**Terminal cutting, inspection and taping machine**

**Who and why**
- A phone-parts group's automation team builds 20 a year for its own lines. Plant technicians maintain them.
- Terminals arrive on strip. Placing machines need them cut, bent, checked and packed in pocket tape.

**Output**
- 2,000 terminals an hour.
- No bad or missing terminal leaves under the cover film.
- On the strip, tails face the operator; in the pockets, they are bent up and face away.

**Strip**
- Copper alloy, 14 x 0.2 mm, shear strength 400 MPa.
- Pre-stamped terminals, 5 x 6 mm, at 9.5 mm pitch, hanging by tabs; 2 mm pilot holes.
- Parting and bending take up to 200 N each. Four weigh under 4 g.
- Reel: 625 mm across, 2.1 kg, plus 100 N of strip; 17 mm bore, 8.5 mm drive hole at 58 mm radius.

**Tape**
- EIA-481, 12 mm wide, 12 mm pocket pitch; pockets 6.5 mm across inside, up to 2.4 mm deep.
- Self-adhesive film, 9.3 mm wide, on a 76.2 mm core.

**Place**
- Strip is loaded, and full tape removed, at the right. Empty tape enters and scrap leaves at the left.
- At most 1,600 x 700 mm and 1,900 mm high, overhangs included.
- Strip and tape between 800 and 1,050 mm above the floor.
- At most 180 kg; two people can move it over a flat floor.
- Hall at 15 to 28 °C.
- A low side tray for 150 N of supplies.

**Supply**
- 230 V single phase, 600 W; air at 5 bar.

**Safety and service**
- EN 60204-1: mains parts out of finger reach, opened only with a tool.
- ISO 13857 at the cutting edges.
- One stop button removes drive power and air.
- Full tape spools change without tools.

The designer's answer:

**Four at a time**

2,000 an hour is one terminal every 1.8 s. Feeding, cutting, turning and placing take about 6 s even when they overlap. Three terminals a cycle give 1,800 an hour, which is too few; four give 2,400. So the strip steps 4 x 9.5 = 38 mm, and the tape 4 x 12 = 48 mm.

**Two lines side by side**

End to end, the strip line with its scrap chute (663 mm) and the tape line with its winder (909 mm) take 1,572 of the 1,600 mm. That leaves only 28 mm of length for the strip's slack loop. I run them in parallel, 225 mm apart: strip leftward at the back, tape rightward at the front, both 122 mm above a table at 807 mm. The reel hangs on a mast over the right end.

The 225 mm is crossed in three steps of 75 mm. An arm under the die takes four terminals and turns 180°, which makes the first step and turns the tails round. A turning head on the carriage would also do that, but it adds a rotary drive to the moving mass and twists travelling tubes. Two heads on one carriage make the other steps, with a nest between them.

Arm and nest share one platform, which rises 50 mm to the line. Its Ø25 cylinder gives 0.5 x π x 25²/4 = 245 N, against eight nozzle springs (8 x 3.2 = 26 N at most) and the platform's weight, roughly 20 N.

**Cutting and bending**

Four punches need 4 x 200 = 800 N. A Ø50 cylinder gives 982 N, with little left for dull edges. I take Ø80: 2,513 N. The die's own frame closes this force, so the table doesn't bend. At stall the push acts 50 mm ahead of the top plate's rear edge; by the lever rule its two front M6 screws take about 2.7 kN each.

Punch and die plate are O1 tool steel with 0.015 mm clearance a side, 7.5% of the strip. Hardening moves steel by more than that, so the die's windows and post seats are wire-cut afterwards in one holding, and the punch's teeth are spark-sunk to size. The teeth go 2.5 mm below the die's face, past its 1 mm land. Each terminal is clamped on a sprung nozzle, which gives 2.7 of its 4 mm.

The ram runs on two Ø12 posts, 92 mm apart, with 0.01 mm of play. If all four holes lie within 0.01 mm of true place, the two spacings can still differ by 0.04 mm, and pressed bushes would jam. So the Ø16 bushes float in Ø16.2 seats and are bonded while standing on their posts. Ram and die plate stay a pair. The aluminium ram outgrows the steel plate by 92 x 12e-6 = 0.0011 mm/K, so the play covers 9 K either side of a cure at 21 °C, if both bushes cure centred on their posts.

**Feeding the strip and losing the scrap**

Rollers can slip on thin strip, and the error adds up. A pin in a pilot hole can't drift; the die's pilots hold the strip while the pin returns. A 200 W servo on a ball screw of 4 mm lead moves it at 200 mm/s and gives 2π x 0.64 x 0.9 / 0.004 = 905 N. That is far more than the job needs. A hole's edge crushes near 1.9 x 0.2 x 400 = 152 N, so the amplifier's torque limit is set to 15% of the rated torque, or 0.15 x 905 = 136 N.

The chopper's Ø50 cylinder gives 982 N. Where terminals have left windows, 8 x 0.2 x 400 = 640 N is enough, but a new strip's solid lead needs 14 x 0.2 x 400 = 1,120 N and would stall a square cut. The inlet's slit therefore leans 2°: 0.2² / (2 tan 2°) x 400 = 229 N.

**From 9.5 to 12 mm pitch**

Placing one by one while the tape steps needs three more strokes of about 1 s: a 9 s cycle, 1,600 an hour. Instead, the front head's four nozzles sit in sliding steel plates. A 10 mm cylinder stroke closes them against each other at 9.5 mm, or draws them apart through slotted links to 12 mm.

Each nozzle has a 1.6 mm bore. At 60 kPa it holds 0.12 N, against 0.01 N of terminal. Stopping from 300 mm/s in an absorber's 6 mm is 7.5 m/s², or 0.0075 N sideways; friction at 0.2 holds 0.02 N.

The Ø16 transfer cylinder gives 100 N. Bringing some 2.5 kg to speed in 30 mm takes 4 N. The vane actuator's 1.8 N m presses its dog on an absorber at 26 mm radius with 69 N. The dog is a hardened Ø4 pin, 13 mm clear of its hub at that point: 69 x 13 / 6.28 = 143 MPa.

**Where to look**

A camera over the nest would miss a part that tips on the last move. I put it over the filled pockets, before the film. Its light tube has a 31 mm bore; three pockets span 24 + 6.5 = 30.5 mm, so it looks twice in each index. A bad part stops the tape and is changed by hand through a window. Vacuum switches find a missing or askew part earlier, and that set is blown into a reject box halfway along the transfer.

**Moving and winding the tape**

A wheel of 42 pins engages the tape's holes. A 100 W servo and 5:1 reducer give 1.5 N m, or 1.5 / 0.0267 = 56 N at the pins, against at most 5 N from the winder. The winder turns steadily and slips between felts, so it needs no tension control.

**Carrying the reel**

Full, the reel weighs 121 N. Hung on the gear motor's Ø10 output, 94 mm out, it would bend that shaft by 121 x 94 / 98 = 116 MPa, reversed every turn. It gets its own Ø17 C45 shaft in two 6003 bearings, 10 mm between centres. The nearer takes 121 x 44 / 10 = 532 N, against a usual static rating of 3,250 N. An Oldham coupling takes 1.5 mm of offset, so motor and bearings need no exact alignment. The winder uses the same set. Touching a rod in the guide, the strip's loop starts the reel; a contact rod stops the feed if the strip goes taut.

**Made twenty times a year**

That number doesn't repay casting or moulding tools. The frame is sawn 60 and 30 mm aluminium profile. Mounts are 6061 plate, mostly milled in two set-ups, so they are flat blocks joined by screws. Panels are laser-cut and bent DC01; shafts are turned C45. Die, lift and transfer are dowelled to the 20 mm table, which is their common datum. Motors, cylinders, guides, bearings, controls and optics are bought.

**Mains, cables and tubes**

The cabinet's mains units sit behind the electrical panel in a bay of screwed steel walls, with a shelf as roof. The shelf's cable slot is 18 mm clear and over 100 mm from the nearest mains unit, beyond the 80 mm test finger. Cables and tubes rise through holes beside each unit. The heads' lines hang in free loops and end in combs; the arm's two vacuum tubes join beside its axis, so they mainly twist.

**Putting it together and keeping it running**

Frame and electrical panel come first, then the bay's walls and shelf, the right end's cover, the side tray, and the table with lift and die frame. The turning arm goes on next, and the die is set over it; chopper, feeder and strip rails are aligned to it. Transfer, tape line, camera, winder, mast and operator box follow, and the rear panels close the bay. Technicians reach the mains units by unscrewing those panels.

**Check against the brief**

- Rate: 2,400 an hour from summed motion times; to be tested.
- No bad part under film: each bad part in a pocket costs an operator's stop. Detection is to be tested.
- Tails: bent by the punch, turned by the arm; met.
- Sides: strip reel and tape spool are at the right, the tape's inlet and the scrap chute at the left; met.
- Size: 1,453 x 632 x 1,672 mm, which leaves 147 mm of length and 228 mm of height for the reel's cover; met. Line height: 929 mm; met.
- Mass: about 144 kg, on castors; met by estimate, with 36 kg left for the hood and the reel's cover, whose mass has still to be worked out.
- Temperature: by the sum above, the ram's play covers 12 to 30 °C; free running at 15 and 28 °C is to be tested. At 28 °C only 0.01 - 7 x 0.0011 = 0.002 mm is left for bushes that cure off centre, so a way to centre them must be worked out before release.
- Tray: 150 N at 138 mm puts about 260 N on each upper screw, little for an M6; how far the sheet and its ears bend is to be tested.
- Power: servos 300, gear motors 92, monitor 25 and 24 V loads 91 make 508 W before losses, which may use up the rest; to be measured. Above 600 W, the servos must run slower, and the rate be summed again. Air at 5 bar; met.
- Mains reach: to be confirmed with the test finger.
- Cutting edges: die and chopper have clear guards; the die guard's gap is about 5 mm, 19 mm from the teeth (ISO 13857 asks for 10); the chute's slot is 7 mm, about 50 mm from the edge (it asks for 20). Met there; not met from below, where the arm works and a hand can still reach the die.
- Stop: a safety relay drops the servos' and gear motors' supply and the air drives' valves, and is to dump the air; to be tested. Missed so far: the model has no dump valve yet, and the transfer's closed-centre valve would trap air in its cylinder. A dump valve behind the filter, and vent valves on that cylinder's two lines, must be added.
- Tape spool: a knurled nut frees it without tools; met. Strip reel and film need a hex key.

Weak spots. The model doesn't show all their remedies yet: it still has the longer nest beds, and it lacks the tape's spring, the hood, the reel's cover, the switches on both and the absorbers' side-load adapters.
- With the deepest pockets, the Ø190 spool holds about 9 m, some 20 minutes' output. At 2,400 an hour, 2,000 terminals take 50 minutes, so about 2.7 spool changes and all other stops must fit into 10. If a trial shows that they don't, the spool must grow.
- With its tail up, a terminal has ±0.25 mm of room lengthwise in the nest but ±0.15 mm in the pocket. Sure loading is missed so far, and needs a trial. Before release, the nest's beds must be made shorter, to leave less room than the pocket does, and a spring must hold the 12 mm tape against one edge of its 12.3 mm track, where ±0.15 mm of side play would use up the pocket's room. How much shorter the beds must be depends on the errors of front head and tape, which the trial must show. The spring's place, and a force that doesn't buckle the tape, have still to be worked out.
- Heads, platform and reel are open and can pinch: their guarding is missed so far. Before release, heads and platform need a clear hood, which also shuts off the die's underside from the front, and the reel needs a cover; opening either must trip the safety relay. The hood's shape round film, camera and tape, and the way that both open, have still to be worked out. From under the table, an arm could reach the platform through the table's window. A screwed cover, perforated above the shelf, therefore shuts the frame's right end. The drip shield has 6 mm holes, where 58 mm would pass a hand, and a screwed sheet beside each of its ends fills a gap of about 60 mm. The gaps left there are at most 15 mm wide and over 250 mm from the platform. The risk assessment may ask for still more guarding. Ram, heads and platform may sink when air is dumped, but by estimate none weighs more than the platform's 20 N, too little to crush a hand. The punch's edges can still cut, so a 33 mm block holds the ram up while its guard is off: the technician takes it from its place on the table and stands it on the stripper, right of the punch, where the raised ram leaves 34 mm.
- The turn's dog meets its absorbers at a slant, at first atan(6 / 26) = 13°, where makers usually allow only a few degrees. They need side-load adapters, which aren't in the model yet; type and room for them must be settled before release.
- A sensing rod under the tape is wired but has no task yet.

design.py (build123d, millimetres) builds the pieces and their assembly, and ends with product, the parts list, where each made piece names the folder of its shop programs. Part 1 of 7:

FILE: design.py
"""Terminal cutting, inspection and taping machine."""
import math
from contextlib import contextmanager
from functools import cache, wraps
from itertools import product as grid

from build123d import *


# Sizes are given on the bench: x along it, y to the back, z from the table top. Each piece has its own datum.
# ---------------------------------------------------------------- standards
TABLE_TOP = 807
BENCH = Pos(0, 0, TABLE_TOP)
PITCHES = {3: 0.5, 4: 0.7, 5: 0.8, 6: 1, 8: 1.25, 10: 1.5, 12: 1.75}
CORES = {3: 2.5, 4: 3.3, 5: 4.2, 6: 5, 8: 6.8, 10: 8.5, 12: 10.2}
CLEARS = {3: 3.4, 4: 4.5, 5: 5.5, 6: 6.6, 8: 9, 10: 11, 12: 13.5}
SINKS = {3: 6.5, 4: 8, 5: 9.5, 6: 11, 8: 15, 12: 20}
LENGTHS = (5, 6, 8, 10, 12, 14, 16, 18, 20, 22, 25, 28, 30, 35, 40, 45, 50, 55, 60, 65, 70, 75, 80, 85, 90)
CAP, BUTTON, GRUB, FLUSH = "ISO4762", "ISO7380", "ISO4026", "ISO10642"
HEADS = {CAP: {3: (5.5, 3, 2.5), 4: (7, 4, 3), 5: (8.5, 5, 4), 6: (10, 6, 5), 8: (13, 8, 6), 12: (18, 12, 10)},
         BUTTON: {3: (5.7, 1.65, 2), 4: (7.6, 2.2, 2.5), 6: (10.5, 3.3, 4), 8: (14, 4.4, 5)},
         GRUB: {3: (3, 0, 1.5), 4: (4, 0, 2), 5: (5, 0, 2.5), 6: (6, 0, 3)}, FLUSH: {3: (6.72, 0, 2)}}  # across, high, key
WAYS = {"+x": (1, 0, 0), "-x": (-1, 0, 0), "+y": (0, 1, 0), "-y": (0, -1, 0), "+z": (0, 0, 1), "-z": (0, 0, -1)}
CUT = Mode.SUBTRACT
PRESS, SLIP, RUN = 0.02, 0.05, 0.03  # on the shaft: over for a press fit, under for a sliding one; a reamer's oversize for a bought rod (a dowel's is PRESS under)
LEAD_IN = 0.3
SHEET, BEND = 2, 2.5  # panels, and their inside radius
THIN, THIN_BEND, FOIL = 1.5, 1.6, 1
FOLD = SHEET + BEND
HUB_SLIT = 1
CLINCH = {4: (5.4, 7.9), 5: (6.4, 8.7)}  # shank and body


class Room:
    """The box that a piece or a feature fills."""

    def __init__(self, x0, x1, y0, y1, z0, z1):
        self.x0, self.x1, self.y0, self.y1, self.z0, self.z1 = x0, x1, y0, y1, z0, z1
        self.xs, self.ys, self.zs = (x0, x1), (y0, y1), (z0, z1)
        self.x, self.y, self.z = (x0 + x1) / 2, (y0 + y1) / 2, (z0 + z1) / 2
        self.dx, self.dy, self.dz = x1 - x0, y1 - y0, z1 - z0

    def but(self, **sides):
        return Room(*(sides.get(side, getattr(self, side)) for side in ("x0", "x1", "y0", "y1", "z0", "z1")))


def pm(middle, half):
    return middle - half, middle + half


def inset(span, by):
    return span[0] + by, span[1] - by


def ring(centre, radius, count, start=0):
    turns = [math.radians(start + k * 360 / count) for k in range(count)]
    return [(centre[0] + radius * math.cos(t), centre[1] + radius * math.sin(t)) for t in turns]


def spot(axis, across, along):
    """A point from its place along an axis and the two other coordinates."""
    u, v = across
    return Vector({"x": (along, u, v), "y": (u, along, v), "z": (u, v, along)}[axis[-1]])


def aim(point, way, x=None):
    """A frame at a point, its z along the way."""
    return Location(Plane(point, WAYS[x or ("+y" if way[1] == "x" else "+x")], WAYS[way]))


class Screws:
    """Like screws driven along a way from a face, through the grip. Each is the longest that bites no more than is
    allowed; sink is a counterbore; slot is the run of the profile's groove, where they end in hammer nuts; clinch: they
    end in nuts pressed into a sheet. Set screws, and screws in what moves, go in with medium threadlocker."""
    groups = []

    def __init__(self, d, way, face, spots, grip, sink=0, head=CAP, bite=None, slot=None, frame=Location(), length=None, clinch=False):
        self.d, self.way, self.grip, self.head, self.slot, self.frame, self.clinch = d, way, grip, head, slot, frame, clinch
        self.sink = d + 0.5 if sink is True else sink
        bite = bite or (8.5 if slot else SHEET + 3.5 if clinch else 1.75 * d)
        self.length = length or max(n for n in LENGTHS if n <= grip - self.sink + bite + 0.01)
        self.bite = self.length + self.sink - grip
        self.mouths = [aim(spot(way, s, face), way, slot and "+" + slot) for s in spots]
        self.size = f"{head} M{d}x{self.length}"
        self.piece = {CAP: "Screw", BUTTON: "Button screw", GRUB: "Set screw", FLUSH: "Countersunk screw"}[head] + f" M{d}x{self.length}"
        first = sum(len(g.mouths) for g in self.groups if g.size == self.size)
        nuts = sum(len(g.nuts) for g in self.groups if g.clinch == clinch)
        self.names = [f"{self.piece}-{first + k + 1}" for k in range(len(self.mouths))]
        self.nuts = [f"{'Slot nut' if slot else 'Clinch nut M4'}-{nuts + k + 1}" for k in range(len(self.mouths))] if slot or clinch else []
        self.groups.append(self)

    def seats(self, depth):
        return [BENCH * self.frame * mouth * Pos(0, 0, depth) * Rot(180, 0, 0) for mouth in self.mouths]


class Studs(Screws):
    """M4 nuts on studs that are pressed flush into a sheet."""
    groups = []

    def __init__(self, way, face, spots, grip):
        first = sum(len(g.mouths) for g in self.groups)
        super().__init__(4, way, face, spots, grip, length=8)
        self.names = [f"Stud nut-{first + k + 1}" for k in range(len(self.mouths))]


def set_screws(d, length, way, tip, spots, frame=Location()):
    return Screws(d, way, tip - length * sum(WAYS[way]), spots, 0, head=GRUB, frame=frame, length=length)


def hub_screws(d, off, places, frame):
    """Screws across the slits of a clamping hub on a drive's axis."""
    return Screws(3, "-x", d / 2, grid([off], places), d / 2 + HUB_SLIT / 2, d / 2 - 3.5, bite=5, frame=frame)


class Dowels:
    """Pins that locate one piece on another, half their length to each side of the level where the two meet."""
    groups = []

    def __init__(self, d, length, level, spots):
        first = sum(len(g.spots) for g in self.groups if g.d == d)
        self.d, self.length, self.level, self.spots, self.tight, self.free = d, length, level, list(spots), d - PRESS, d + PRESS
        self.names = [f"Dowel {d}x{length}-{first + k + 1}" for k in range(len(self.spots))]
        self.groups.append(self)


# ---------------------------------------------------------------- frame and cabinet
PROFILE, SMALL, GROOVE = 60, 30, 15  # slot 8 profile on a 30 grid
SLOT_W, SLOT_LIP, SLOT_INNER, SLOT_KNEE, SLOT_FLOOR, SLOT_DEPTH = 8.2, 2.1, 16.5, 5.2, 8.4, 9
TABLE, TABLE_CHAMFER = Room(-450, 450, -300, 300, -20, 0), 10
FRAME = Room(-430, 430, -280, 280, -710, TABLE.z0)
INSIDE = Room(*inset(FRAME.xs, PROFILE), *inset(FRAME.ys, PROFILE), *inset(FRAME.zs, PROFILE))
LEG_X, LEG_Y = FRAME.x1 - SMALL, FRAME.y1 - SMALL
RAIL_ZS = inset(FRAME.zs, SMALL)
CORNERS = [Pos(sx * LEG_X, sy * LEG_Y, 0) * Rot(0, 0, turn) for sx, sy, turn in ((-1, -1, 0), (1, -1, 90), (1, 1, 180), (-1, 1, 270))]
LEG_BOLTS = {(k, way, z): Screws(8, way, SMALL - SLOT_LIP, [(-GROOVE * s, z - GROOVE), (GROOVE * s, z + GROOVE)], SLOT_LIP, head=BUTTON, bite=18, frame=corner)
             for k, corner in enumerate(CORNERS) for way, s in (("+x", 1), ("+y", -1)) for z in RAIL_ZS}  # heads in the legs' grooves
CASTOR_PLATE = Room(-SMALL, 90, -SMALL, 90, FRAME.z0 - 15, FRAME.z0)
CASTOR_AT, CASTOR_H, CASTOR_TOP, CASTOR_HOLES = (50, 50), 82, 73, 58
CASTOR_PLATE_SCREWS = [Screws(6, "+z", CASTOR_PLATE.z0, [s], CASTOR_PLATE.dz, True, slot=run, frame=corner)
                       for corner in CORNERS for s, run in (((65, -GROOVE), "x"), ((-GROOVE, 65), "y"))]
CASTOR_SCREWS = [Screws(6, "+z", CASTOR_PLATE.z0 - 5, grid(*[pm(CASTOR_AT[0], CASTOR_HOLES / 2)] * 2), 5, frame=corner) for corner in CORNERS]
INNER_RAIL = Room(*pm(0, LEG_X - GROOVE), -GROOVE, GROOVE, -246, -216)
INNER_BOLTS = [Screws(8, way, s * (INNER_RAIL.x1 + SLOT_LIP), [(0, INNER_RAIL.z)], SLOT_LIP, head=BUTTON, bite=18) for way, s in (("+x", -1), ("-x", 1))]
POST_WASHER = (8.4, 24, 2)  # spreads the bolt's load to the profile's webs
POST_FOOT_BOLTS = Screws(8, "+z", FRAME.z0 - POST_WASHER[2], grid(pm(0, LEG_X), [0]), PROFILE + POST_WASHER[2], bite=15)
POST_HEAD_BOLTS = Screws(8, "-z", 0, grid(pm(0, LEG_X), [0]), TABLE.dz + PROFILE, True, bite=15)
TABLE_SCREWS = [Screws(6, "-z", 0, grid((-310, -112, 112, 310), pm(0, LEG_Y + GROOVE)), TABLE.dz, True, slot="x"),
                Screws(6, "-z", 0, grid(pm(0, LEG_X + GROOVE), pm(0, 205)), TABLE.dz, True, slot="y")]
TABLE_WINDOW = Room(-118, 4, 14, 175, *TABLE.zs)
TABLE_SLOTS = [Room(-290, -262, -34, -14, *TABLE.zs), Room(256, 284, -214, -194, *TABLE.zs)]
TABLE_SPARES = [((-387, 85), 6), ((301, -212), 6), ((390, -225), 9)]
CHOP_WAY, DIE_WAY, FEED_WAY, HEAD_WAY, REAR_HEAD_WAY, CAMERA_WAY, MAST_WAY, WINDER_WAY = (-318, 92), (58, 205), (-230, 125), (-242, 12), (-151, 100), (46, 117), (253, 127), (350, -120)
TABLE_HOLES = [(CHOP_WAY, 20), (DIE_WAY, 20), (FEED_WAY, 20), (HEAD_WAY, 30), (REAR_HEAD_WAY, 20), (CAMERA_WAY, 20), (MAST_WAY, 30), (WINDER_WAY, 20)]  # cable ways

FLOOR = Room(*INSIDE.xs, *INSIDE.ys, INSIDE.z0 - 28, INSIDE.z0)
FLOOR_SCREWS = [Screws(6, way, s * (FLOOR.y1 - SHEET), grid(pm(0, 250), [INSIDE.z0 - GROOVE]), SHEET, head=BUTTON, slot="x") for way, s in (("-y", -1), ("+y", 1))]
PANEL = Room(*INNER_RAIL.xs, -12, 13, INSIDE.z0 + 1, INNER_RAIL.z0 - 1)
PANEL_SCREWS = [Screws(6, way, s * (PANEL.x1 - SHEET), grid([0], pm(PANEL.z, 120)), SHEET, head=BUTTON, slot="z") for way, s in (("-x", -1), ("+x", 1))]
PANEL_PORTS, PANEL_PORT_D = list(grid(pm(0, 341), pm(PANEL.z, 160))), 40
PANEL_SPARES = [(s, 8) for s in grid(pm(0, 364), pm(PANEL.z, 180))] + [(s, 4) for s in ((350, -353), (350, -528), *grid([-162], (-512, -562)), *grid((0, 249), [-622]))]
EARTH_AT, REAR_EARTH_AT, SHELF_EARTH_AT, SIDE_EARTH_AT, TABLE_EARTH_AT = (-100, -610), (110, -580), (-190, 185), (70, -560), (150, 190)  # on bare metal
EARTH_D, LUG_T, LUG_L, LOCK_WASHER_T = 4, 0.8, 14, 0.9
TABLE_EARTH_SCREW = Screws(EARTH_D, "+z", TABLE.z0 - LUG_T - LOCK_WASHER_T, [TABLE_EARTH_AT], LUG_T + LOCK_WASHER_T)
SIDE_PANEL = Room(FRAME.x0 + 2, FRAME.x0 + 27, *inset(INSIDE.ys, 1), *INSIDE.zs)
SIDE_PANEL_SCREWS = [Screws(6, way, z, grid([-LEG_X - GROOVE], pm(0, 170)), THIN, head=BUTTON, slot="y") for way, z in (("-z", INSIDE.z0 + THIN), ("+z", INSIDE.z1 - THIN))]
VENT_AT, VENT_D, VENT_SCREWS = (-100, -234), 115, 105
FILTER_HOLES = [(-64, -404), (-126, -404)]
SIDE_PANEL_HOLES = [((-104, -594), 25), ((-54, -594), 25), *((s, 7) for s in FILTER_HOLES)]
REAR_PANEL = Room(1, INSIDE.x1 - 1, FRAME.y1, FRAME.y1 + 15, *inset(INSIDE.zs, -25))  # off from outside
REAR_PANEL_SCREWS = Screws(6, "-y", FRAME.y1 + THIN, grid([x + dx for dx in (0, -INSIDE.x1) for x in pm(REAR_PANEL.x, 130)], inset(INSIDE.zs, -GROOVE)), THIN, head=BUTTON, slot="x")
INLET_AT, SWITCH_AT, AIR_WAY, INLET_D = (130, -590), (130, -170), (70, -430), 22  # mains, its lockable switch and the air, on the left side
SHIELD_X, SHIELD_LINE = INSIDE.x1 - 2, [(INSIDE.y0, -52), (INSIDE.y0, -84), (-GROOVE - 1, INNER_RAIL.z1), (12, INNER_RAIL.z1)]
SHIELD_HOLE_X, SHIELD_HOLE_UP, SHIELD_RINGS, PERFORATION = 251, 42, ((0, 1), (9, 6), (18, 12), (27, 18)), 6  # rings of small holes: radius and count
SHIELD_SCREWS = [Screws(6, "-y", INSIDE.y0 + THIN, grid(pm(0, 200), [INSIDE.z1 + GROOVE]), THIN, head=BUTTON, slot="x"),
                 Screws(6, "-z", INNER_RAIL.z1 + THIN, grid(pm(0, 120), [0]), THIN, head=BUTTON, slot="x")]
SHELF, SHELF_CORNER_Y = Room(-330, 330, GROOVE, FRAME.y1 - 2, INNER_RAIL.z0 + 2, INNER_RAIL.z1 + 2), 245
SHELF_SCREWS = Screws(6, "-y", GROOVE + SHEET, grid((-290, -60, 290), [INNER_RAIL.z]), SHEET, head=BUTTON, slot="x")
# The shelf roofs the controls; its slot, too narrow for a hand, lies behind them, and behind the table's window, through which terminals may fall.
SHELF_SLOT, SHELF_SLOT_R, EDGING = Room(-140, 140, 198, 218, SHELF.z1 - SHEET, SHELF.z1), 9, (1, 3)  # the edging's wall and lip
TRAY, TRAY_LIP, TRAY_FLAT, TRAY_EAR = Room(FRAME.x1, 707, *FRAME.ys, -683, -603), 20, 40, 55
TRAY_SCREWS = Screws(6, "-x", TRAY.x0 + SHEET, grid(pm(0, LEG_Y + GROOVE), (-660, -620)), SHEET, head=BUTTON, slot="z")
# The frame's right end, and the gaps beside the drip shield's ends, are shut, so that no arm reaches the platform from under the table.
END_COVER = Room(FRAME.x1, FRAME.x1 + THIN, *inset(INSIDE.ys, -1), *inset(INSIDE.zs, -25))
END_COVER_SCREWS = Screws(6, "-x", END_COVER.x1, grid(pm(0, 170), inset(INSIDE.zs, -GROOVE)), THIN, head=BUTTON, slot="y")
SHIELD_END_AT, SHIELD_END_W = (LEG_X, -GROOVE, INNER_RAIL.z1), 48
SHIELD_END_LINE = [(-205, -94), (-GROOVE - THIN, INNER_RAIL.z1), (-GROOVE - THIN, -264)]
SHIELD_END_SCREWS = Screws(6, "+y", -GROOVE - THIN, grid(pm(0, LEG_X), (-232, -252)), THIN, head=BUTTON, slot="z")

# ---------------------------------------------------------------- controls, behind the panel and on the shelf
DIN_RAIL = Room(-42, 264, PANEL.y1, PANEL.y1 + 7.5, *pm(-470, 17.5))  # EN 60715, 35 x 7.5
DIN_STUDS = Studs("-y", PANEL.y1 + 1, grid((2, 249), [DIN_RAIL.z]), 1)
EARTH_BLOCK, BREAKER, SUPPLY, PLC, SAFETY, CONTACTOR = (
    Room(x0, x1, PANEL.y1 + 3, PANEL.y1 + deep, *pm(DIN_RAIL.z, 45))
    for x0, x1, deep in ((-40, -12, 62), (-10, 26, 75), (28, 68, 115), (70, 180, 85), (182, 205, 110), (207, 252, 85)))
DUCT, DUCT_ZS = Room(-20, 264, PANEL.y1, PANEL.y1 + 40, *pm(-275, 15)), (-275, -547)
DUCT_STUDS = Studs("-y", PANEL.y1 + THIN, grid((0, 249), DUCT_ZS), THIN)
AMPLIFIER, AMPLIFIER_STEP = Room(-157, -117, PANEL.y1, PANEL.y1 + 130, -465, -320), -60
AMPLIFIER_STUDS = Studs("-y", PANEL.y1 + 2.5, grid((AMPLIFIER.x, AMPLIFIER.x + AMPLIFIER_STEP), inset(AMPLIFIER.zs, 8)), 2.5)
FILTER = Room(SIDE_PANEL.x0 - 50, SIDE_PANEL.x0, *pm(-95, 20), -530, -415)  # outside, where it can be set and drained
FILTER_SCREWS = Screws(6, "-x", SIDE_PANEL.x0 + THIN, FILTER_HOLES, THIN, head=BUTTON)
BOARD = Room(9, 159, PANEL.y1 + 10, PANEL.y1 + 11.6, -376, -316)
BOARD_HOLES, BOARD_PLUG_X = list(grid(inset(BOARD.xs, 5), inset(BOARD.zs, 5))), 58
BOARD_SCREWS = Screws(3, "-y", BOARD.y1, BOARD_HOLES, BOARD.dy)
COMPUTER = Room(-320, -150, 40, 170, SHELF.z1, SHELF.z1 + 50)
COMPUTER_SCREWS = Screws(4, "-z", SHELF.z1 + 2, grid(inset(COMPUTER.xs, 6), inset(COMPUTER.ys, 20)), 2, clinch=True)
MANIFOLD, MANIFOLD_STEP, STATION = Room(20, 135, 50, 110, SHELF.z1, SHELF.z1 + 21), 125, 19
MANIFOLD_SCREWS = Screws(4, "-z", MANIFOLD.z1, [(x + dx, MANIFOLD.y) for dx in (0, MANIFOLD_STEP) for x in inset(MANIFOLD.xs, 5)], MANIFOLD.dz, clinch=True)
VACUUM = MANIFOLD.but(x0=-145, x1=8, y0=56, y1=116)
VACUUM_SCREWS = Screws(4, "-z", VACUUM.z1, grid(inset(VACUUM.xs, 5), [VACUUM.y]), VACUUM.dz, clinch=True)
EJECTOR = Room(170, 240, 150, 170, SHELF.z1, SHELF.z1 + 25)
EJECTOR_SCREWS = Screws(4, "-z", EJECTOR.z1, grid(pm(EJECTOR.x, 20), [EJECTOR.y]), EJECTOR.dz, clinch=True)

# ---------------------------------------------------------------- operator box
POST_AT, POST_D, POST_WALL = (-311, -170), 40, 2
FLANGE_D, FLANGE_T, COLLAR_D, COLLAR_H, FLANGE_BORE = 85, 8, 55, 48, 32
GROMMET = (25, 19, 29, 2)  # hole, bore, flange and lip
BOX, BOX_TOP_Y, BOX_LIP = Room(-442, -172, -258, -105, 376, 588), -200, 20
BOX_LEAN = math.degrees(math.atan2(BOX_TOP_Y - BOX.y0, BOX.dz))
BOX_FACE = Pos(BOX.x, BOX.y0, BOX.z0) * Rot(-BOX_LEAN, 0, 0)
BOX_WINDOW, BUTTON_XS, BUTTON_UP, FACE_HOLE_D, BUTTON_D = Room(-96, 96, -1, 3, 64, 181), (-99, -63, -29, 49, 101), 32, 16, 22
BOX_SIDE_HOLE, RESET_AT, LAMP_AT = (-148, 415), (-148, 480), (BOX.x, -150)  # the machine is worked from the monitor; stop and reset are in the left side
LOUVRE, LOUVRES, LOUVRE_STEP = Room(*pm(BOX.x, 52), BOX.y1, BOX.y1 + SHEET, 440, 445), 9, 11
LOUVRE_HOLES = list(grid(pm(BOX.x, 47), pm(LOUVRE.z + LOUVRES // 2 * LOUVRE_STEP, 56)))
FLANGE_SPOTS = ring(POST_AT, 35, 4, 45)
FLANGE_SCREWS = [Screws(5, "-z", FLANGE_T, FLANGE_SPOTS, FLANGE_T), Screws(5, "+z", BOX.z0 - FLANGE_T, FLANGE_SPOTS, FLANGE_T + SHEET, bite=4)]
FLANGE_GRUBS = [set_screws(6, 8, "+y", POST_AT[1] - POST_D / 2, [(POST_AT[0], z) for z in zs]) for zs in ((20, 38), (BOX.z0 - 20, BOX.z0 - 38))]
BOX_BACK_SCREWS = Screws(4, "-y", BOX.y1 + SHEET, grid(inset(BOX.xs, 13), pm(BOX.z, 70)), SHEET, head=BUTTON, bite=4, clinch=True)

# ---------------------------------------------------------------- walls of the mains bay, which opens only with a tool (EN 60204-1, IPXXB)
BULKHEAD = Room(268, 292, PANEL.y1, FRAME.y1 - 1, INSIDE.z0, SHELF.z1 - SHEET)  # shuts its right end, inboard of the panel's ports
BULKHEAD_STUDS = Studs("-y", PANEL.y1 + THIN, grid([BULKHEAD.x], pm(PANEL.z, 150)), THIN)
BULKHEAD_SCREWS = [Screws(6, "-z", BULKHEAD.z0 + THIN, [(BULKHEAD.x, LEG_Y - GROOVE)], THIN, head=BUTTON, slot="x"),
                   Screws(4, "-z", SHELF.z1, [(BULKHEAD.x, SHELF_SLOT.y)], SHEET, head=BUTTON, clinch=True)]
SWITCH_COVER = Room(-LEG_X - GROOVE, SHELF.x0 - 1, GROOVE, BULKHEAD.y1, SHELF.z1 - 12, INSIDE.z1)  # shuts its left end above the shelf, round the main switch
SWITCH_COVER_SCREWS = [Screws(6, "-y", GROOVE + THIN, grid([-LEG_X], pm(SWITCH_COVER.z, 45)), THIN, head=BUTTON, slot="z"),
                       Screws(6, "+z", INSIDE.z1 - THIN, [(GROOVE - LEG_X, 200)], THIN, head=BUTTON, slot="y")]
BULKHEAD_EARTH_AT, COVER_EARTH_AT = (150, -620), (150, -130)
LEFT_PORTS = PANEL_PORTS[:2]
PORT_GUARD = Room(*pm(LEFT_PORTS[0][0], 38), PANEL.y1, PANEL.y1 + SHEET, *pm(LEFT_PORTS[0][1], 26))  # a clear pane behind each
PORT_GUARD_STUDS = Studs("-y", PORT_GUARD.y1, [(x, z) for _, z in LEFT_PORTS for x in inset(PORT_GUARD.xs, 9)], SHEET)

# ---------------------------------------------------------------- the two lines
LINE_Z, STEP = 122, 75  # strip and tape run at one height, three steps apart
POCKET_Y = -45
NEST_Y, PICK_Y, STRIP_Y = POCKET_Y + STEP, POCKET_Y + 2 * STEP, POCKET_Y + 3 * STEP
# The strip is pre-stamped copper alloy with 2 mm pilot holes; a terminal hangs by its tabs, and has a free tail, 0.8 wide and 1.2 long, at the front
STRIP_W, STRIP_T, STRIP_PITCH, PILOT_Y, TERMINAL = 14, 0.2, 9.5, STRIP_Y + 4.5, (5, 6)
TAPE_W, TAPE_PITCH, HOLE_PITCH = 12, 12, 4  # EIA-481, 12 mm tape; it comes in empty from a floor stand on the left
POCKET_W, FILM_W, FILM_ROLL_BORE = 7, 9.3, 76.2  # pockets 6.5 across inside and 2.4 deep at most; cover tape on a 3 inch core
HOLE_Y = POCKET_Y - 5.5
TAPE_Y = HOLE_Y - 1.75 + TAPE_W / 2
ANCHOR_X = -82
ROW_XS = [ANCHOR_X + k * STRIP_PITCH for k in (1, 2, 3, 4)]
ROW_X = sum(ROW_XS) / 4

# ---------------------------------------------------------------- mast, monitor, reel and guide
MAST_FOOT = Room(270, 360, 45, 152, 0, 12)
MAST = Room(285, 345, 75, 135, MAST_FOOT.z1, 740)
MAST_SLOTS = pm(MAST.x, GROOVE)
MAST_BOLTS = Screws(8, "+z", 0, grid(MAST_SLOTS, pm(MAST.y, GROOVE)), MAST_FOOT.dz, True, bite=17)
MAST_FOOT_SCREWS = Screws(6, "-z", MAST_FOOT.z1, grid(inset(MAST_FOOT.xs, 8), inset(MAST_FOOT.ys, 8)), MAST_FOOT.dz)
MAST_STIFFENER = MAST.but(y0=MAST.y0 - 10, y1=MAST.y0, z1=105)
MAST_STIFFENER_SCREWS = [Screws(6, "+y", MAST_STIFFENER.y0, grid(MAST_SLOTS, [40]), MAST_STIFFENER.dy, True, slot="z"),
                         Screws(5, "+z", 0, grid(pm(MAST.x, 22), [MAST_STIFFENER.y]), MAST_FOOT.dz, True)]
SENSE_AT, SENSE_D, SENSE_END, SENSE_SEAT = (333, 86), 8, -70, 8  # wired, but idle: the slipping hub keeps the tape taut above it
SENSE_BUSH = Room(*pm(SENSE_AT[0], 8), MAST_STIFFENER.y0 - 16, MAST_STIFFENER.y0, *pm(SENSE_AT[1], 14))
SENSE_BUSH_SCREWS = Screws(3, "+y", SENSE_BUSH.y0, grid([SENSE_BUSH.x], pm(SENSE_BUSH.z, 9.5)), SENSE_BUSH.dy, bite=4)
SENSE_SCREW = Screws(4, "-y", SENSE_BUSH.y1, [SENSE_AT], SENSE_BUSH.dy - SENSE_SEAT, 5)
MONITOR, BEZEL = Room(140, 540, -10, 12, 501, 821), 21
SCREEN = Room(*inset(MONITOR.xs, BEZEL), MONITOR.y0 + 1, MONITOR.y0 + 4, *inset(MONITOR.zs, BEZEL))
MONITOR_BAR = Room(*pm(MAST_SLOTS[0], 10), MAST.y0 - 12, MAST.y0, 420, 720)
MONITOR_PLATE = Room(*pm(MONITOR.x, 110), MONITOR_BAR.y0 - 8, MONITOR_BAR.y0, *pm(MONITOR.z, 60))
MONITOR_BAR_SCREWS = Screws(6, "+y", MONITOR_BAR.y0, grid([MONITOR_BAR.x], (433, 463, 580, 705)), MONITOR_BAR.dy, True, slot="z")
MONITOR_PLATE_SCREWS = Screws(5, "+y", MONITOR_PLATE.y0, grid([MONITOR_BAR.x], (615, 650, 685)), MONITOR_PLATE.dy, True, bite=8)
VESA_SCREWS = Screws(4, "-y", MONITOR_PLATE.y1, grid(pm(MONITOR.x, 100), pm(MONITOR.z, 50)), MONITOR_PLATE.dy)  # VESA 200 x 100
REEL_AT = (576, 552)
GEAR_FRAME, GEAR_OFFSET, GEAR_HOLES, GEAR_L, GEAR_MOTOR_L, GEAR_SHAFT, GEAR_FLAT = 70, 15, 29, 50, 122, (10, 32), 4  # 70 mm gear motor
REEL_ARM = Room(MAST.x1, REEL_AT[0] + 35, MAST.y1 - SMALL, MAST.y1, 472, 502)
REEL_ARM_BOLT = Screws(8, "+x", MAST.x1 - SLOT_LIP, [(REEL_ARM.y, REEL_ARM.z)], SLOT_LIP, head=BUTTON, bite=18)
GUSSET = Room(212, 440, MAST.y1, MAST.y1 + 8, 418, 505)
GUSSET_SCREWS = [Screws(6, "-y", GUSSET.y1, grid(MAST_SLOTS, (435, 490)), GUSSET.dy, slot="z"),
                 Screws(6, "-y", GUSSET.y1, grid((375, 425), [REEL_ARM.z]), GUSSET.dy, slot="x")]
REEL_PLATE = Room(*pm(REEL_AT[0], 35), REEL_ARM.y0 - 15, REEL_ARM.y0, REEL_ARM.z0, 604)
REEL_BLOCK = REEL_PLATE.but(y0=REEL_ARM.y0, y1=REEL_ARM.y1, z0=REEL_ARM.z1, z1=535)
REEL_SUPPORT = REEL_PLATE.but(y0=REEL_ARM.y1, y1=REEL_ARM.y1 + 22, z1=600)
REEL_DRIVE = aim((REEL_AT[0], REEL_PLATE.y0, REEL_AT[1]), "+y", "-x")
REEL_PLATE_SCREWS = [Screws(6, "+y", REEL_PLATE.y0, grid(pm(REEL_AT[0], 19), [REEL_ARM.z]), REEL_PLATE.dy, True, slot="x"),
                     Screws(5, "+y", REEL_PLATE.y0, grid(pm(REEL_AT[0], 19), [REEL_BLOCK.z]), REEL_PLATE.dy, True)]
REEL_SUPPORT_SCREWS = [Screws(6, "-y", REEL_SUPPORT.y1, grid(pm(REEL_AT[0], 19), [REEL_ARM.z]), REEL_SUPPORT.dy, True, slot="x"),
                       Screws(5, "-y", REEL_SUPPORT.y1, grid(pm(REEL_AT[0], 19), [REEL_BLOCK.z]), REEL_SUPPORT.dy, True)]
REEL_COVER_SCREWS = [Screws(3, way, REEL_AT[0] + s * (35 + THIN), [(REEL_BLOCK.y, REEL_BLOCK.z1 - 3.5)], THIN, head=BUTTON) for way, s in (("+x", -1), ("-x", 1))]
GEAR_SPOTS = list(grid(pm(0, GEAR_HOLES), pm(GEAR_OFFSET, GEAR_HOLES)))
REEL_MOTOR_SCREWS = Screws(5, "+z", -GEAR_L, GEAR_SPOTS, GEAR_L, bite=10, frame=REEL_DRIVE)
BIG_BEARING, SMALL_BEARING = (17, 35, 10, 22.8), (12, 21, 5, 14.9)  # 6003 and 6801: bore, outside, width, inner ring
# Reel and winder shafts run in their own bearings; an Oldham coupling joins each to its gear motor, whose shaft ends free in the disc's eye
OLDHAM_D, OLDHAM_ZS, OLDHAM_HUB_L, OLDHAM_EYE, OLDHAM_TENON, OLDHAM_PLAY = 30, (13, 43), 10, 14, (7, 4), 0.1  # from the gearhead's face; the tenons' width and height
OLDHAM_GAP = inset(OLDHAM_ZS, OLDHAM_HUB_L)
DRIVE_HEAD_D, STUB_D, STUB_FLAT, STUB_FLAT_SPAN = 22, 12, 5, (OLDHAM_GAP[1] - 1, OLDHAM_ZS[1] - 1)
OLDHAM_BORES, OLDHAM_FLATS, OLDHAM_GRUB_ZS = (GEAR_SHAFT[0], STUB_D), (GEAR_FLAT, STUB_FLAT), inset(OLDHAM_ZS, OLDHAM_HUB_L / 2)
REEL_GRUBS = [set_screws(5, 10, "-x", flat, [(0, z)], REEL_DRIVE) for flat, z in zip(OLDHAM_FLATS, OLDHAM_GRUB_ZS)]
CLIP_T, CLIP_GROOVE, CLIP_SLOT, CLIP_B, CLIP_LUG, CLIP_WIDE, CLIP_GAP, CLIP_HOLE = 1, 16.2, 1.1, 2.3, 3.8, 3.4, 3.3, 1.7  # DIN 471, 17 x 1, behind the bearings
REEL_YS, REEL_D, REEL_HUB, REEL_RECESS, REEL_RIB_R, REEL_SPOKES, REEL_TURN = pm(STRIP_Y + 4, 17), 625, 190, 140, 203, 12, 7
REEL_WINDOWS, REEL_SPOKE, REEL_RIB, REEL_WALL = ((106, 188), (218, 290)), 26, 4, 3
DOG, DOG_PIN_R, DOG_PIN_D = Room(REEL_AT[0] - 16, REEL_AT[0] + 68, REEL_SUPPORT.y1 + 1, REEL_YS[0] + REEL_RIB, *pm(REEL_AT[1], 16)), 58, 8
SHAFT_FLAT = 7.5
DOG_GRUB = set_screws(5, 8, "+x", REEL_AT[0] - SHAFT_FLAT, [(DOG.y - 1, REEL_AT[1])])
LOCK_YS, LOCK_D = (REEL_YS[1] - REEL_RIB, REEL_YS[1] + 16), 34
LOCK_GRUB = set_screws(5, 8, "+x", REEL_AT[0] - SHAFT_FLAT, [(LOCK_YS[1] - 7, REEL_AT[1])])
GUIDE_YS = pm(STRIP_Y, 20)
GUIDE_LINE = [(100, 90), (100, 96), (136, 146, 60), (742, 146, 20), (781, 185), (818, 148), (760, 90, 75)]
GUIDE_PINS = [(330, 104), (552, 104), (601, 104), (650, 104), (699, 104), (747, 109), (791, 140)]
GUIDE_BRACKET = Room(MAST.x0, 352, MAST.y1, GUIDE_YS[0], 112, 144)
GUIDE_BRACKET_SCREWS = Screws(6, "-y", GUIDE_BRACKET.y1, grid(MAST_SLOTS, [GUIDE_BRACKET.z]), GUIDE_BRACKET.dy, True, slot="z")
GUIDE_SCREWS = [Screws(4, "-y", GUIDE_YS[0] + SHEET, grid((MAST.x, 345), [GUIDE_BRACKET.z + 8]), SHEET, head=BUTTON),
                Screws(4, "+y", GUIDE_YS[0], GUIDE_PINS, SHEET, head=BUTTON), Screws(4, "-y", GUIDE_YS[1], GUIDE_PINS, SHEET, head=BUTTON)]
# The strip loops through the guide under this rod. It rises against it, and starts the reel, before its slack runs out.
LOOP_AT, LOOP_ROD_L, LOOP_WASHER = (675, 134), 28, (10, 6, 2)  # the washer's flange, spigot and thickness
LOOP_SCREW = Screws(4, "-y", GUIDE_YS[1] + LOOP_WASHER[2], [LOOP_AT], SHEET + 2 * LOOP_WASHER[2])

# ---------------------------------------------------------------- winder, in a frame that leans with its arm
WINDER_AT, WINDER_LEAN, WINDER_W, WINDER_YS = (574, 205), 45, 72, (-180, -168)
SLANT = Pos(WINDER_AT[0], 0, WINDER_AT[1]) * Rot(0, -WINDER_LEAN, 0)
WINDER_DRIVE = SLANT * aim((0, WINDER_YS[0], 0), "+y")
WINDER_SUPPORT = Room(*pm(0, WINDER_W / 2), -104, -82, -GEAR_OFFSET - WINDER_W / 2, 27)
WINDER_BRIDGE = WINDER_SUPPORT.but(y0=WINDER_YS[1], y1=WINDER_SUPPORT.y0, z1=WINDER_SUPPORT.z0 + 14)
WINDER_BRIDGE_SCREWS = [Screws(5, "+y", WINDER_YS[0], grid(pm(0, 14), [WINDER_BRIDGE.z]), 12, True, frame=SLANT),
                        Screws(5, "-y", WINDER_SUPPORT.y1, grid(pm(0, 24), [WINDER_BRIDGE.z]), WINDER_SUPPORT.dy, True, frame=SLANT)]
WINDER_MOTOR_SCREWS = Screws(5, "+z", -GEAR_L, GEAR_SPOTS, GEAR_L, bite=10, frame=WINDER_DRIVE)
WINDER_GRUBS = [set_screws(5, 10, "-x", flat, [(0, z)], WINDER_DRIVE) for flat, z in zip(OLDHAM_FLATS, OLDHAM_GRUB_ZS)]
WINDER_FOOT_SCREWS = Screws(6, "+z", TABLE.z0, grid((368, 398, 428), [sum(WINDER_YS) / 2]), TABLE.dz, True, bite=12)
CORE_D, CORE_W, CORE_SCREW_R, FELT_T, RING_D, RING_W = 60, 13, 22, 2, 34, 10
AXLE_D, AXLE_FLAT, TAPE_SLOT = 13, 5.7, (4, 18)  # the arbor of an EIA-481 reel; the slot that takes the tape's start: wide, and from this radius
CORE_YS, FILM_CORE_YS = pm(TAPE_Y, CORE_W / 2), pm(POCKET_Y, FILM_W / 2 + 0.15)
SPOOL_YS, FILM_SPOOL_YS = (inset(ys, -SHEET) for ys in (CORE_YS, FILM_CORE_YS))
RING_YS, FILM_RING_YS = (inset(ys, -FELT_T - RING_W) for ys in (SPOOL_YS, FILM_SPOOL_YS))
WINDER_DISC, FILM_DISC = (190, 53, 30, 0), (130, 42, 26, 37)  # across, holes' radius, their size and turn
FILM_AT = (206, 349)
SPOOL_SCREWS = {at: [Screws(4, way, y, ring(at, CORE_SCREW_R, 2, start), SHEET, head=BUTTON, bite=6) for way, y, start in (("+y", ys[0], 45), ("-y", ys[1], 135))]
                for at, ys in ((WINDER_AT, SPOOL_YS), (FILM_AT, FILM_SPOOL_YS))}
# The winder's knurled nut sets its slip through a spring. The ring under it slides, keyed by a set screw on a flat, and comes off without a tool.
SLIP_SPRING = (1.4, 17, 10, 15)  # wire, outside, fitted, free: 20 N on the felts, 1.6 to 5 N on the tape
WINDER_NUT_Y = RING_YS[1] + SLIP_SPRING[2]
RING_GRUBS = [set_screws(4, 10, "-z", WINDER_AT[1] + (AXLE_D - SLIP) / 2, [(WINDER_AT[0], RING_YS[0] + 4)]),
              set_screws(4, 10, "-x", AXLE_FLAT + SLIP, [(0, RING_YS[1] - RING_W + 4 - WINDER_YS[0])], WINDER_DRIVE),
              set_screws(4, 10, "-z", FILM_AT[1] + (AXLE_D - SLIP) / 2, [(FILM_AT[0], FILM_RING_YS[0] + RING_W - 3.5)])]

# ---------------------------------------------------------------- camera and film stands
ROD_D, CAMERA_ROD, FILM_ROD, CAMERA_ROD_L, FILM_ROD_L = 20, (58, 75), (238, 75), 445, 345
STAND = Room(*pm(CAMERA_ROD[0], 15), *pm(CAMERA_ROD[1], 30), 0, 8)
STAND_D, STAND_H = 30, 40
STAND_SCREWS = Screws(5, "-z", STAND.z1, [(x, y) for x in (CAMERA_ROD[0], FILM_ROD[0]) for y in inset(STAND.ys, 7)], STAND.dz)
STAND_GRUBS = set_screws(5, 5, "-x", ROD_D / 2, [(0, 25)], Pos(*CAMERA_ROD)), set_screws(5, 5, "-x", ROD_D / 2, [(0, 25)], Pos(*FILM_ROD))
CLAMP, CLAMP_SLIT = Room(-15, 15, -46, 26, 0, 22), 2
LIGHT_D, LIGHT_BORE, LIGHT_ZS, TUBE_D, TUBE_WALL, LENS_L = 120, 60, (233, 259), 35, 2, 12
# The camera sees three filled pockets through the tube, and looks twice in each index. A bad part stops the index and is changed through the window;
# a set in which a nozzle's vacuum switch finds a part askew or missing is blown into the reject box
CAMERA_AT, C_MOUNT = (CAMERA_ROD[0] + 4, POCKET_Y), (25.4, 0.794)  # 1"-32
LIGHT_PLATE = Room(*pm(CAMERA_ROD[0], 15), POCKET_Y, CAMERA_ROD[1] - 14, LIGHT_ZS[1], LIGHT_ZS[1] + 5)
CAMERA = Room(*pm(CAMERA_AT[0], 14.5), *pm(POCKET_Y, 14.5), 362, 400)
CAMERA_PLATE = CAMERA.but(y0=CAMERA.y1, y1=CAMERA.y1 + 8, z0=364, z1=404)
CAMERA_ARM = Room(*pm(CAMERA_ROD[0] + 2, 17), CAMERA.y1, CAMERA_ROD[1] - 14, CAMERA_PLATE.z1, CAMERA_PLATE.z1 + 6)
CLAMPS = [Pos(*CAMERA_ROD, LIGHT_PLATE.z1), Pos(*CAMERA_ROD, CAMERA_ARM.z1), Pos(*FILM_ROD, 288) * Rot(0, 0, -90)]
CLAMP_SCREWS = [Screws(5, "-x", CLAMP.x1, [(18, CLAMP.z)], CLAMP.x1 + CLAMP_SLIT / 2, True, bite=11, frame=c) for c in CLAMPS]
CLAMP_UNDER_SCREWS = [Screws(4, "+z", -t, grid(pm(0, 8), [-39]), t, frame=c) for c, t in zip(CLAMPS, (LIGHT_PLATE.dz, CAMERA_ARM.dz))]
FILM_ARM_T = 8
FILM_ARM_YS = (FILM_ROD[1] - CLAMP.x1 - FILM_ARM_T, FILM_ROD[1] - CLAMP.x1)
FILM_ARM_SCREWS = Screws(4, "-x", CLAMP.x1 + FILM_ARM_T, grid((-29, -17), [CLAMP.z]), FILM_ARM_T, frame=CLAMPS[2])
LIGHT_SCREWS = Screws(4, "-z", LIGHT_PLATE.z1, ring(CAMERA_AT, 42, 4, 45), LIGHT_PLATE.dz, head=BUTTON, bite=5)
CAMERA_PLATE_SCREWS = Screws(4, "-z", CAMERA_ARM.z1, grid(pm(CAMERA.x, 8), [CAMERA_PLATE.y]), CAMERA_ARM.dz)
CAMERA_SCREWS = Screws(3, "-y", CAMERA_PLATE.y1, grid(pm(CAMERA.x, 10), (370, 386)), CAMERA_PLATE.dy, bite=4)

# ---------------------------------------------------------------- tape track and index drive
TRACK = Room(-240, 312, *pm(POCKET_Y, 20), LINE_Z - 12, LINE_Z)
TAPE_SEAT, POCKET_GROOVE = 0.5, (POCKET_W + 0.4, 4)
SUPPORT_T, SUPPORT_FOOT, SUPPORT_XS, STRIP_LEG_XS = 12, (68, 10), (-142, 81, 304), (-300, -165, 76)
SUPPORT = Room(*pm(SUPPORT_XS[0], SUPPORT_T / 2), *TRACK.ys, 0, TRACK.z0)
SUPPORT_SCREWS = [Screws(5, "-z", SUPPORT_FOOT[1], grid(xs, pm(y, 28)), SUPPORT_FOOT[1]) for xs, y in ((SUPPORT_XS, POCKET_Y), (STRIP_LEG_XS, STRIP_Y))]
TRACK_SCREWS = Screws(4, "-z", LINE_Z, grid(SUPPORT_XS, pm(POCKET_Y, 13)), TRACK.dz, True)
HOLD_DOWNS = [Room(x0, x1, *TRACK.ys, LINE_Z, LINE_Z + THIN) for x0, x1 in ((-236, -114), (-110, -8), (-4, 146), (240, 312))]
HOLD_DOWN_SCREWS = [Screws(3, "-z", h.z1, grid(inset(h.xs, 16 if h.x0 > 0 else 8), pm(POCKET_Y, 15)), THIN, head=BUTTON) for h in HOLD_DOWNS]
PINS, PIN_H, PIN_W, PIN_TAPER, PIN_WHEEL_T, PIN_SLOT = 42, 1.2, 1.1, 22, 1, 2.4  # the pins leave the tape at 17 degrees
PIN_R = round(PINS * HOLE_PITCH / math.tau, 2)
INDEX_AT = (268, LINE_Z - TAPE_SEAT - PIN_R)
INDEX_BASE = Room(*pm(INDEX_AT[0], 25), -178, -78, 0, 10)
REDUCER_SEAT = Room(*pm(INDEX_AT[0], 23), -175, -165, INDEX_BASE.z1, LINE_Z)
INDEX_SEAT = Room(*pm(INDEX_AT[0], 20), -94, -80, INDEX_BASE.z1, LINE_Z - 4)

REDUCER_L, REDUCER_W, REDUCER_PILOT, REDUCER_RATIO, INDEX_SERVO = 62, 40, 26, 5, (38, 85, 30, 8, 45)  # flange, length, pilot, shaft, hole circle
INDEX_DRIVE = aim((INDEX_AT[0], REDUCER_SEAT.y0, INDEX_AT[1]), "+y")
INDEX_BASE_SCREWS = Screws(5, "-z", INDEX_BASE.z1, grid(pm(INDEX_AT[0], 18), (-152, -106)), INDEX_BASE.dz, True)
INDEX_SEAT_SCREWS = Screws(5, "+z", 0, grid(pm(INDEX_AT[0], 13), (REDUCER_SEAT.y, INDEX_SEAT.y)), INDEX_BASE.dz, True)
REDUCER_SCREWS = Screws(4, "-z", REDUCER_SEAT.dy, ring((0, 0), 18, 4, 45), REDUCER_SEAT.dy, frame=INDEX_DRIVE)
INDEX_SERVO_SCREWS = Screws(3, "+z", -REDUCER_L - 6, ring((0, 0), INDEX_SERVO[4] / 2, 4, 45), 6, frame=INDEX_DRIVE)
INDEX_COUPLING, INPUT_HUB = (25, 16, 46, 10, 12), (22, 5 - REDUCER_L, 15 - REDUCER_L)  # across, from, to, bores
INDEX_HUB_SCREWS = hub_screws(INDEX_COUPLING[0], 9, inset(INDEX_COUPLING[1:3], 5), INDEX_DRIVE)
INPUT_HUB_SCREW = hub_screws(INPUT_HUB[0], 7, [sum(INPUT_HUB[1:]) / 2], INDEX_DRIVE)
PIN_WHEEL_YS, PIN_HUB_D, PIN_SPIGOT = pm(HOLE_Y, PIN_WHEEL_T / 2), 22, 8
PIN_WHEEL_SCREWS = Screws(3, "-y", PIN_WHEEL_YS[1], ring(INDEX_AT, 7.5, 3, 90), PIN_WHEEL_T, head=BUTTON, bite=4)
GUARD = Room(*pm(INDEX_AT[0], 23 + THIN), -330, -160, 68, LINE_Z + 4)
GUARD_SCREWS = [Screws(3, way, x, grid([REDUCER_SEAT.y], (74, INDEX_AT[1])), THIN, head=BUTTON, bite=4.5) for way, x in (("+x", GUARD.x0), ("-x", GUARD.x1))]
WHEEL_D, WHEEL_YS, GUIDE_WHEEL_YS, WHEEL_PIN, WHEEL_FLANGE_D = 18, pm(TAPE_Y, TAPE_W / 2), pm(POCKET_Y, TAPE_W / 2), 5, 22
WHEEL_GROOVE, FILM_GROOVE = (16, *pm(POCKET_Y - WHEEL_YS[0], POCKET_W / 2)), (WHEEL_D, *pm(TAPE_W / 2, FILM_W / 2 + SLIP))  # across, from, to
WHEEL_LAND, WHEEL_RELIEF = pm(POCKET_Y - WHEEL_YS[0], 1.5), 6  # the press wheel rocks on a short land, and so bears on both seams
GUIDE_WHEEL_AT, PIVOT_AT, PRESS_WHEEL_AT, PRESS_SPRING_X = (162, 137), (190, 131), (211, LINE_Z + WHEEL_D / 2 - 0.4), 229
LINK, LINK_TAB = Room(178, 236, WHEEL_YS[1], WHEEL_YS[1] + 7.8, LINE_Z + 1, 137), 24  # a finger lifts the tab with 12 N
WHEEL_SEAT = Room(150, 204, WHEEL_YS[1] + 8, TRACK.y1 + 3, LINE_Z, 144)
WHEEL_SEAT_SCREWS = Screws(3, "-z", WHEEL_SEAT.z1, grid((154, 174, 199), [TRACK.y1 - 3.5]), WHEEL_SEAT.dz, bite=6)
PRESS_SPRING, WASHER = (0.7, 5.8, 20, 27), (3.2, 7, 0.5)  # wire, outside, fitted, free: 20 N on the self-adhesive film
SPRING_TOP = LINK.z1 + PRESS_SPRING[2]
PRESS_SCREW = Screws(3, "-z", SPRING_TOP + WASHER[2], [(PRESS_SPRING_X, LINK.y)], SPRING_TOP + WASHER[2] - LINE_Z)
OUTLET = Room(TRACK.x1, 450, *pm(TAPE_Y, 9), LINE_Z - POCKET_GROOVE[1], LINE_Z + 5)
TAPE_BEND, LIP_TURN, LIP_L = 30, 30, 12  # the last hold-down's lip leads the taut tape up to the winder at the least radius of EIA-481
OUTLET_SCREWS = Screws(3, "-x", TRACK.x1 + THIN, grid(pm(TAPE_Y, 4.5), [TRACK.z0 + 3]), THIN, head=BUTTON)
REJECT_BOX = Room(-88, -16, TRACK.y1, 8, 96, LINE_Z - 1)
REJECT_SCREWS = Screws(3, "-y", TRACK.y1 + 1, grid(pm(REJECT_BOX.x, 22), [TRACK.z]), 1, head=BUTTON)
REJECT_STOP = REJECT_BOX.y - POCKET_Y  # the transfer halts here on its middle switch, by a closed-centre valve
TAPE_SENSOR_X, STRIP_SENSOR_X = ANCHOR_X + 8 * TAPE_PITCH, 60

# ---------------------------------------------------------------- transfer
TRANSFER_BASE = Room(-225, -162, -122, 88, 0, 10)
UPRIGHT, UPRIGHT_STEP, UPRIGHT_SHOULDER = Room(-220, -165, -118, -104, TRANSFER_BASE.z1, 275), 188, 182
TRANSFER_STIFFENER = Room(-175, UPRIGHT.x1, UPRIGHT.y0, UPRIGHT.y1 + UPRIGHT_STEP, TRANSFER_BASE.z1, 84)
UPRIGHT_YS = (UPRIGHT.y, UPRIGHT.y + UPRIGHT_STEP)
RAIL_PLATE, RAIL_PLATE_DROP = Room(UPRIGHT.x1, UPRIGHT.x1 + 12, -155, 160, 196, 287), (22, 262)
TRANSFER_BASE_SCREWS = Screws(6, "-z", TRANSFER_BASE.z1, grid((-215, -188), (-88, 54)), TRANSFER_BASE.dz, True)
TRANSFER_DOWELS = Dowels(6, 16, TABLE.z1, grid([-200], (-68, 34)))
UPRIGHT_SCREWS = Screws(6, "+z", 0, grid((-211, -186), UPRIGHT_YS), TRANSFER_BASE.dz, True)
TRANSFER_STIFFENER_SCREWS = Screws(5, "-x", UPRIGHT.x1, grid(UPRIGHT_YS, (38, 70)), TRANSFER_STIFFENER.dx, True)
RAIL_PLATE_SCREWS = Screws(5, "-x", RAIL_PLATE.x1, grid(UPRIGHT_YS, (207, 254)), RAIL_PLATE.dx, True)
MINI_RAIL, MINI_BLOCK, MINI_PITCH, MINI_H = (12, 8), (34.7, 27), 25, 13  # 12 mm miniature guide
TRANSFER_RAIL = aim((RAIL_PLATE.x1, NEST_Y, 232), "+x")
TRANSFER_RAIL_L, FEED_RAIL_L = 190, 120
TRANSFER_RAIL_SCREWS = Screws(3, "-z", MINI_RAIL[1], grid([(k - 3.5) * MINI_PITCH for k in range(8)], [0]), MINI_RAIL[1], 4.5, frame=TRANSFER_RAIL)
CARRIAGE = Room(RAIL_PLATE.x1 + MINI_H, RAIL_PLATE.x1 + MINI_H + 10, POCKET_Y - 32, NEST_Y + 32, 210, 296)
CARRIAGE_SCREWS = Screws(3, "-z", MINI_H + CARRIAGE.dx, [(x + dx, y) for dx in (-STEP, 0) for x in pm(0, 7.5) for y in pm(0, 10)], CARRIAGE.dx, True, bite=3.5, frame=TRANSFER_RAIL)
SHOCK_X, SHOCK_ZS, SHOCK_OUT, SHOCK_L, SHOCK_PITCH = CARRIAGE.x, (216, 245), 15, 46, 1  # M8 x 1
SHOCK_YS = (CARRIAGE.y0 - SHOCK_OUT, CARRIAGE.y1 + STEP + SHOCK_OUT)
SHOCK_SEAT = Room(RAIL_PLATE.x1, SHOCK_X + 9, *pm(SHOCK_YS[0], 5), *pm(SHOCK_ZS[0], 12))
SHOCK_SEAT_SCREWS = Screws(4, "+x", RAIL_PLATE.x0, [(y, z + dz) for y, z in zip(SHOCK_YS, SHOCK_ZS) for dz in (-7, 7)], RAIL_PLATE.dx, True)
TRANSFER_CYLINDER_AT = (RAIL_PLATE.x, 312)
CYLINDER_BRACKET = Room(*pm(RAIL_PLATE.x, 11), -25, 17, RAIL_PLATE.z1, 323)
CYLINDER_BRACKET_SCREWS = Screws(4, "-z", RAIL_PLATE.z1 + 8, grid([RAIL_PLATE.x], (-19, -3)), 8, True)
LUG = Room(RAIL_PLATE.x - 9, CARRIAGE.x1, CARRIAGE.y1, CARRIAGE.y1 + 8, 266, 321)
LUG_SCREWS = Screws(4, "-y", LUG.y1, grid([CARRIAGE.x], (273, 291)), LUG.dy)
TRANSFER_DUCT, DUCT_LIP = Room(RAIL_PLATE.x1, RAIL_PLATE.x1 + 30, -255, -100, 224, 252), 5
TRANSFER_DUCT_SCREWS = Screws(4, "-x", RAIL_PLATE.x1 + THIN, grid((-146, -128), [TRANSFER_DUCT.z]), THIN, head=BUTTON)

# ---------------------------------------------------------------- heads, drawn for the front one, which is down
LIFT = 20
SLIDE = Room(CARRIAGE.x1, CARRIAGE.x1 + 18, *pm(POCKET_Y, 22), 215, 292)
SLIDE_TABLE = Room(SLIDE.x1, SLIDE.x1 + 8, *SLIDE.ys, SLIDE.z0 - LIFT - 8, 262)
REAR_HEAD = Pos(0, STEP, LIFT)
HEADS_AT = (Location(), REAR_HEAD)
SLIDE_SCREWS = Screws(4, "-x", SLIDE.x0 + 6, grid([y + dy for dy in (0, STEP) for y in pm(POCKET_Y, 26)], (222, 282)), 6)
HEAD_PLATE = Room(SLIDE_TABLE.x1, SLIDE_TABLE.x1 + 8, *SLIDE.ys, 144, 249)
HEAD_BAR = Room(HEAD_PLATE.x1, -10, *pm(POCKET_Y, 24), 166, 174)
HEAD_PLATE_SCREWS = [Screws(4, "-x", HEAD_PLATE.x1, grid(pm(POCKET_Y, 13), (205, 238)), HEAD_PLATE.dx, True, frame=h) for h in HEADS_AT]
HEAD_BAR_SCREWS = [Screws(4, "+x", HEAD_PLATE.x0, grid(pm(POCKET_Y, 16), [HEAD_BAR.z]), HEAD_PLATE.dx, True, frame=h) for h in HEADS_AT]
HEAD_RIB, RIB_T, RIB_YS = Room(HEAD_BAR.x0, HEAD_BAR.x0 + 30, HEAD_PLATE.y0, HEAD_PLATE.y0 + 8, HEAD_BAR.z1, 200), 6, pm(POCKET_Y, 18)
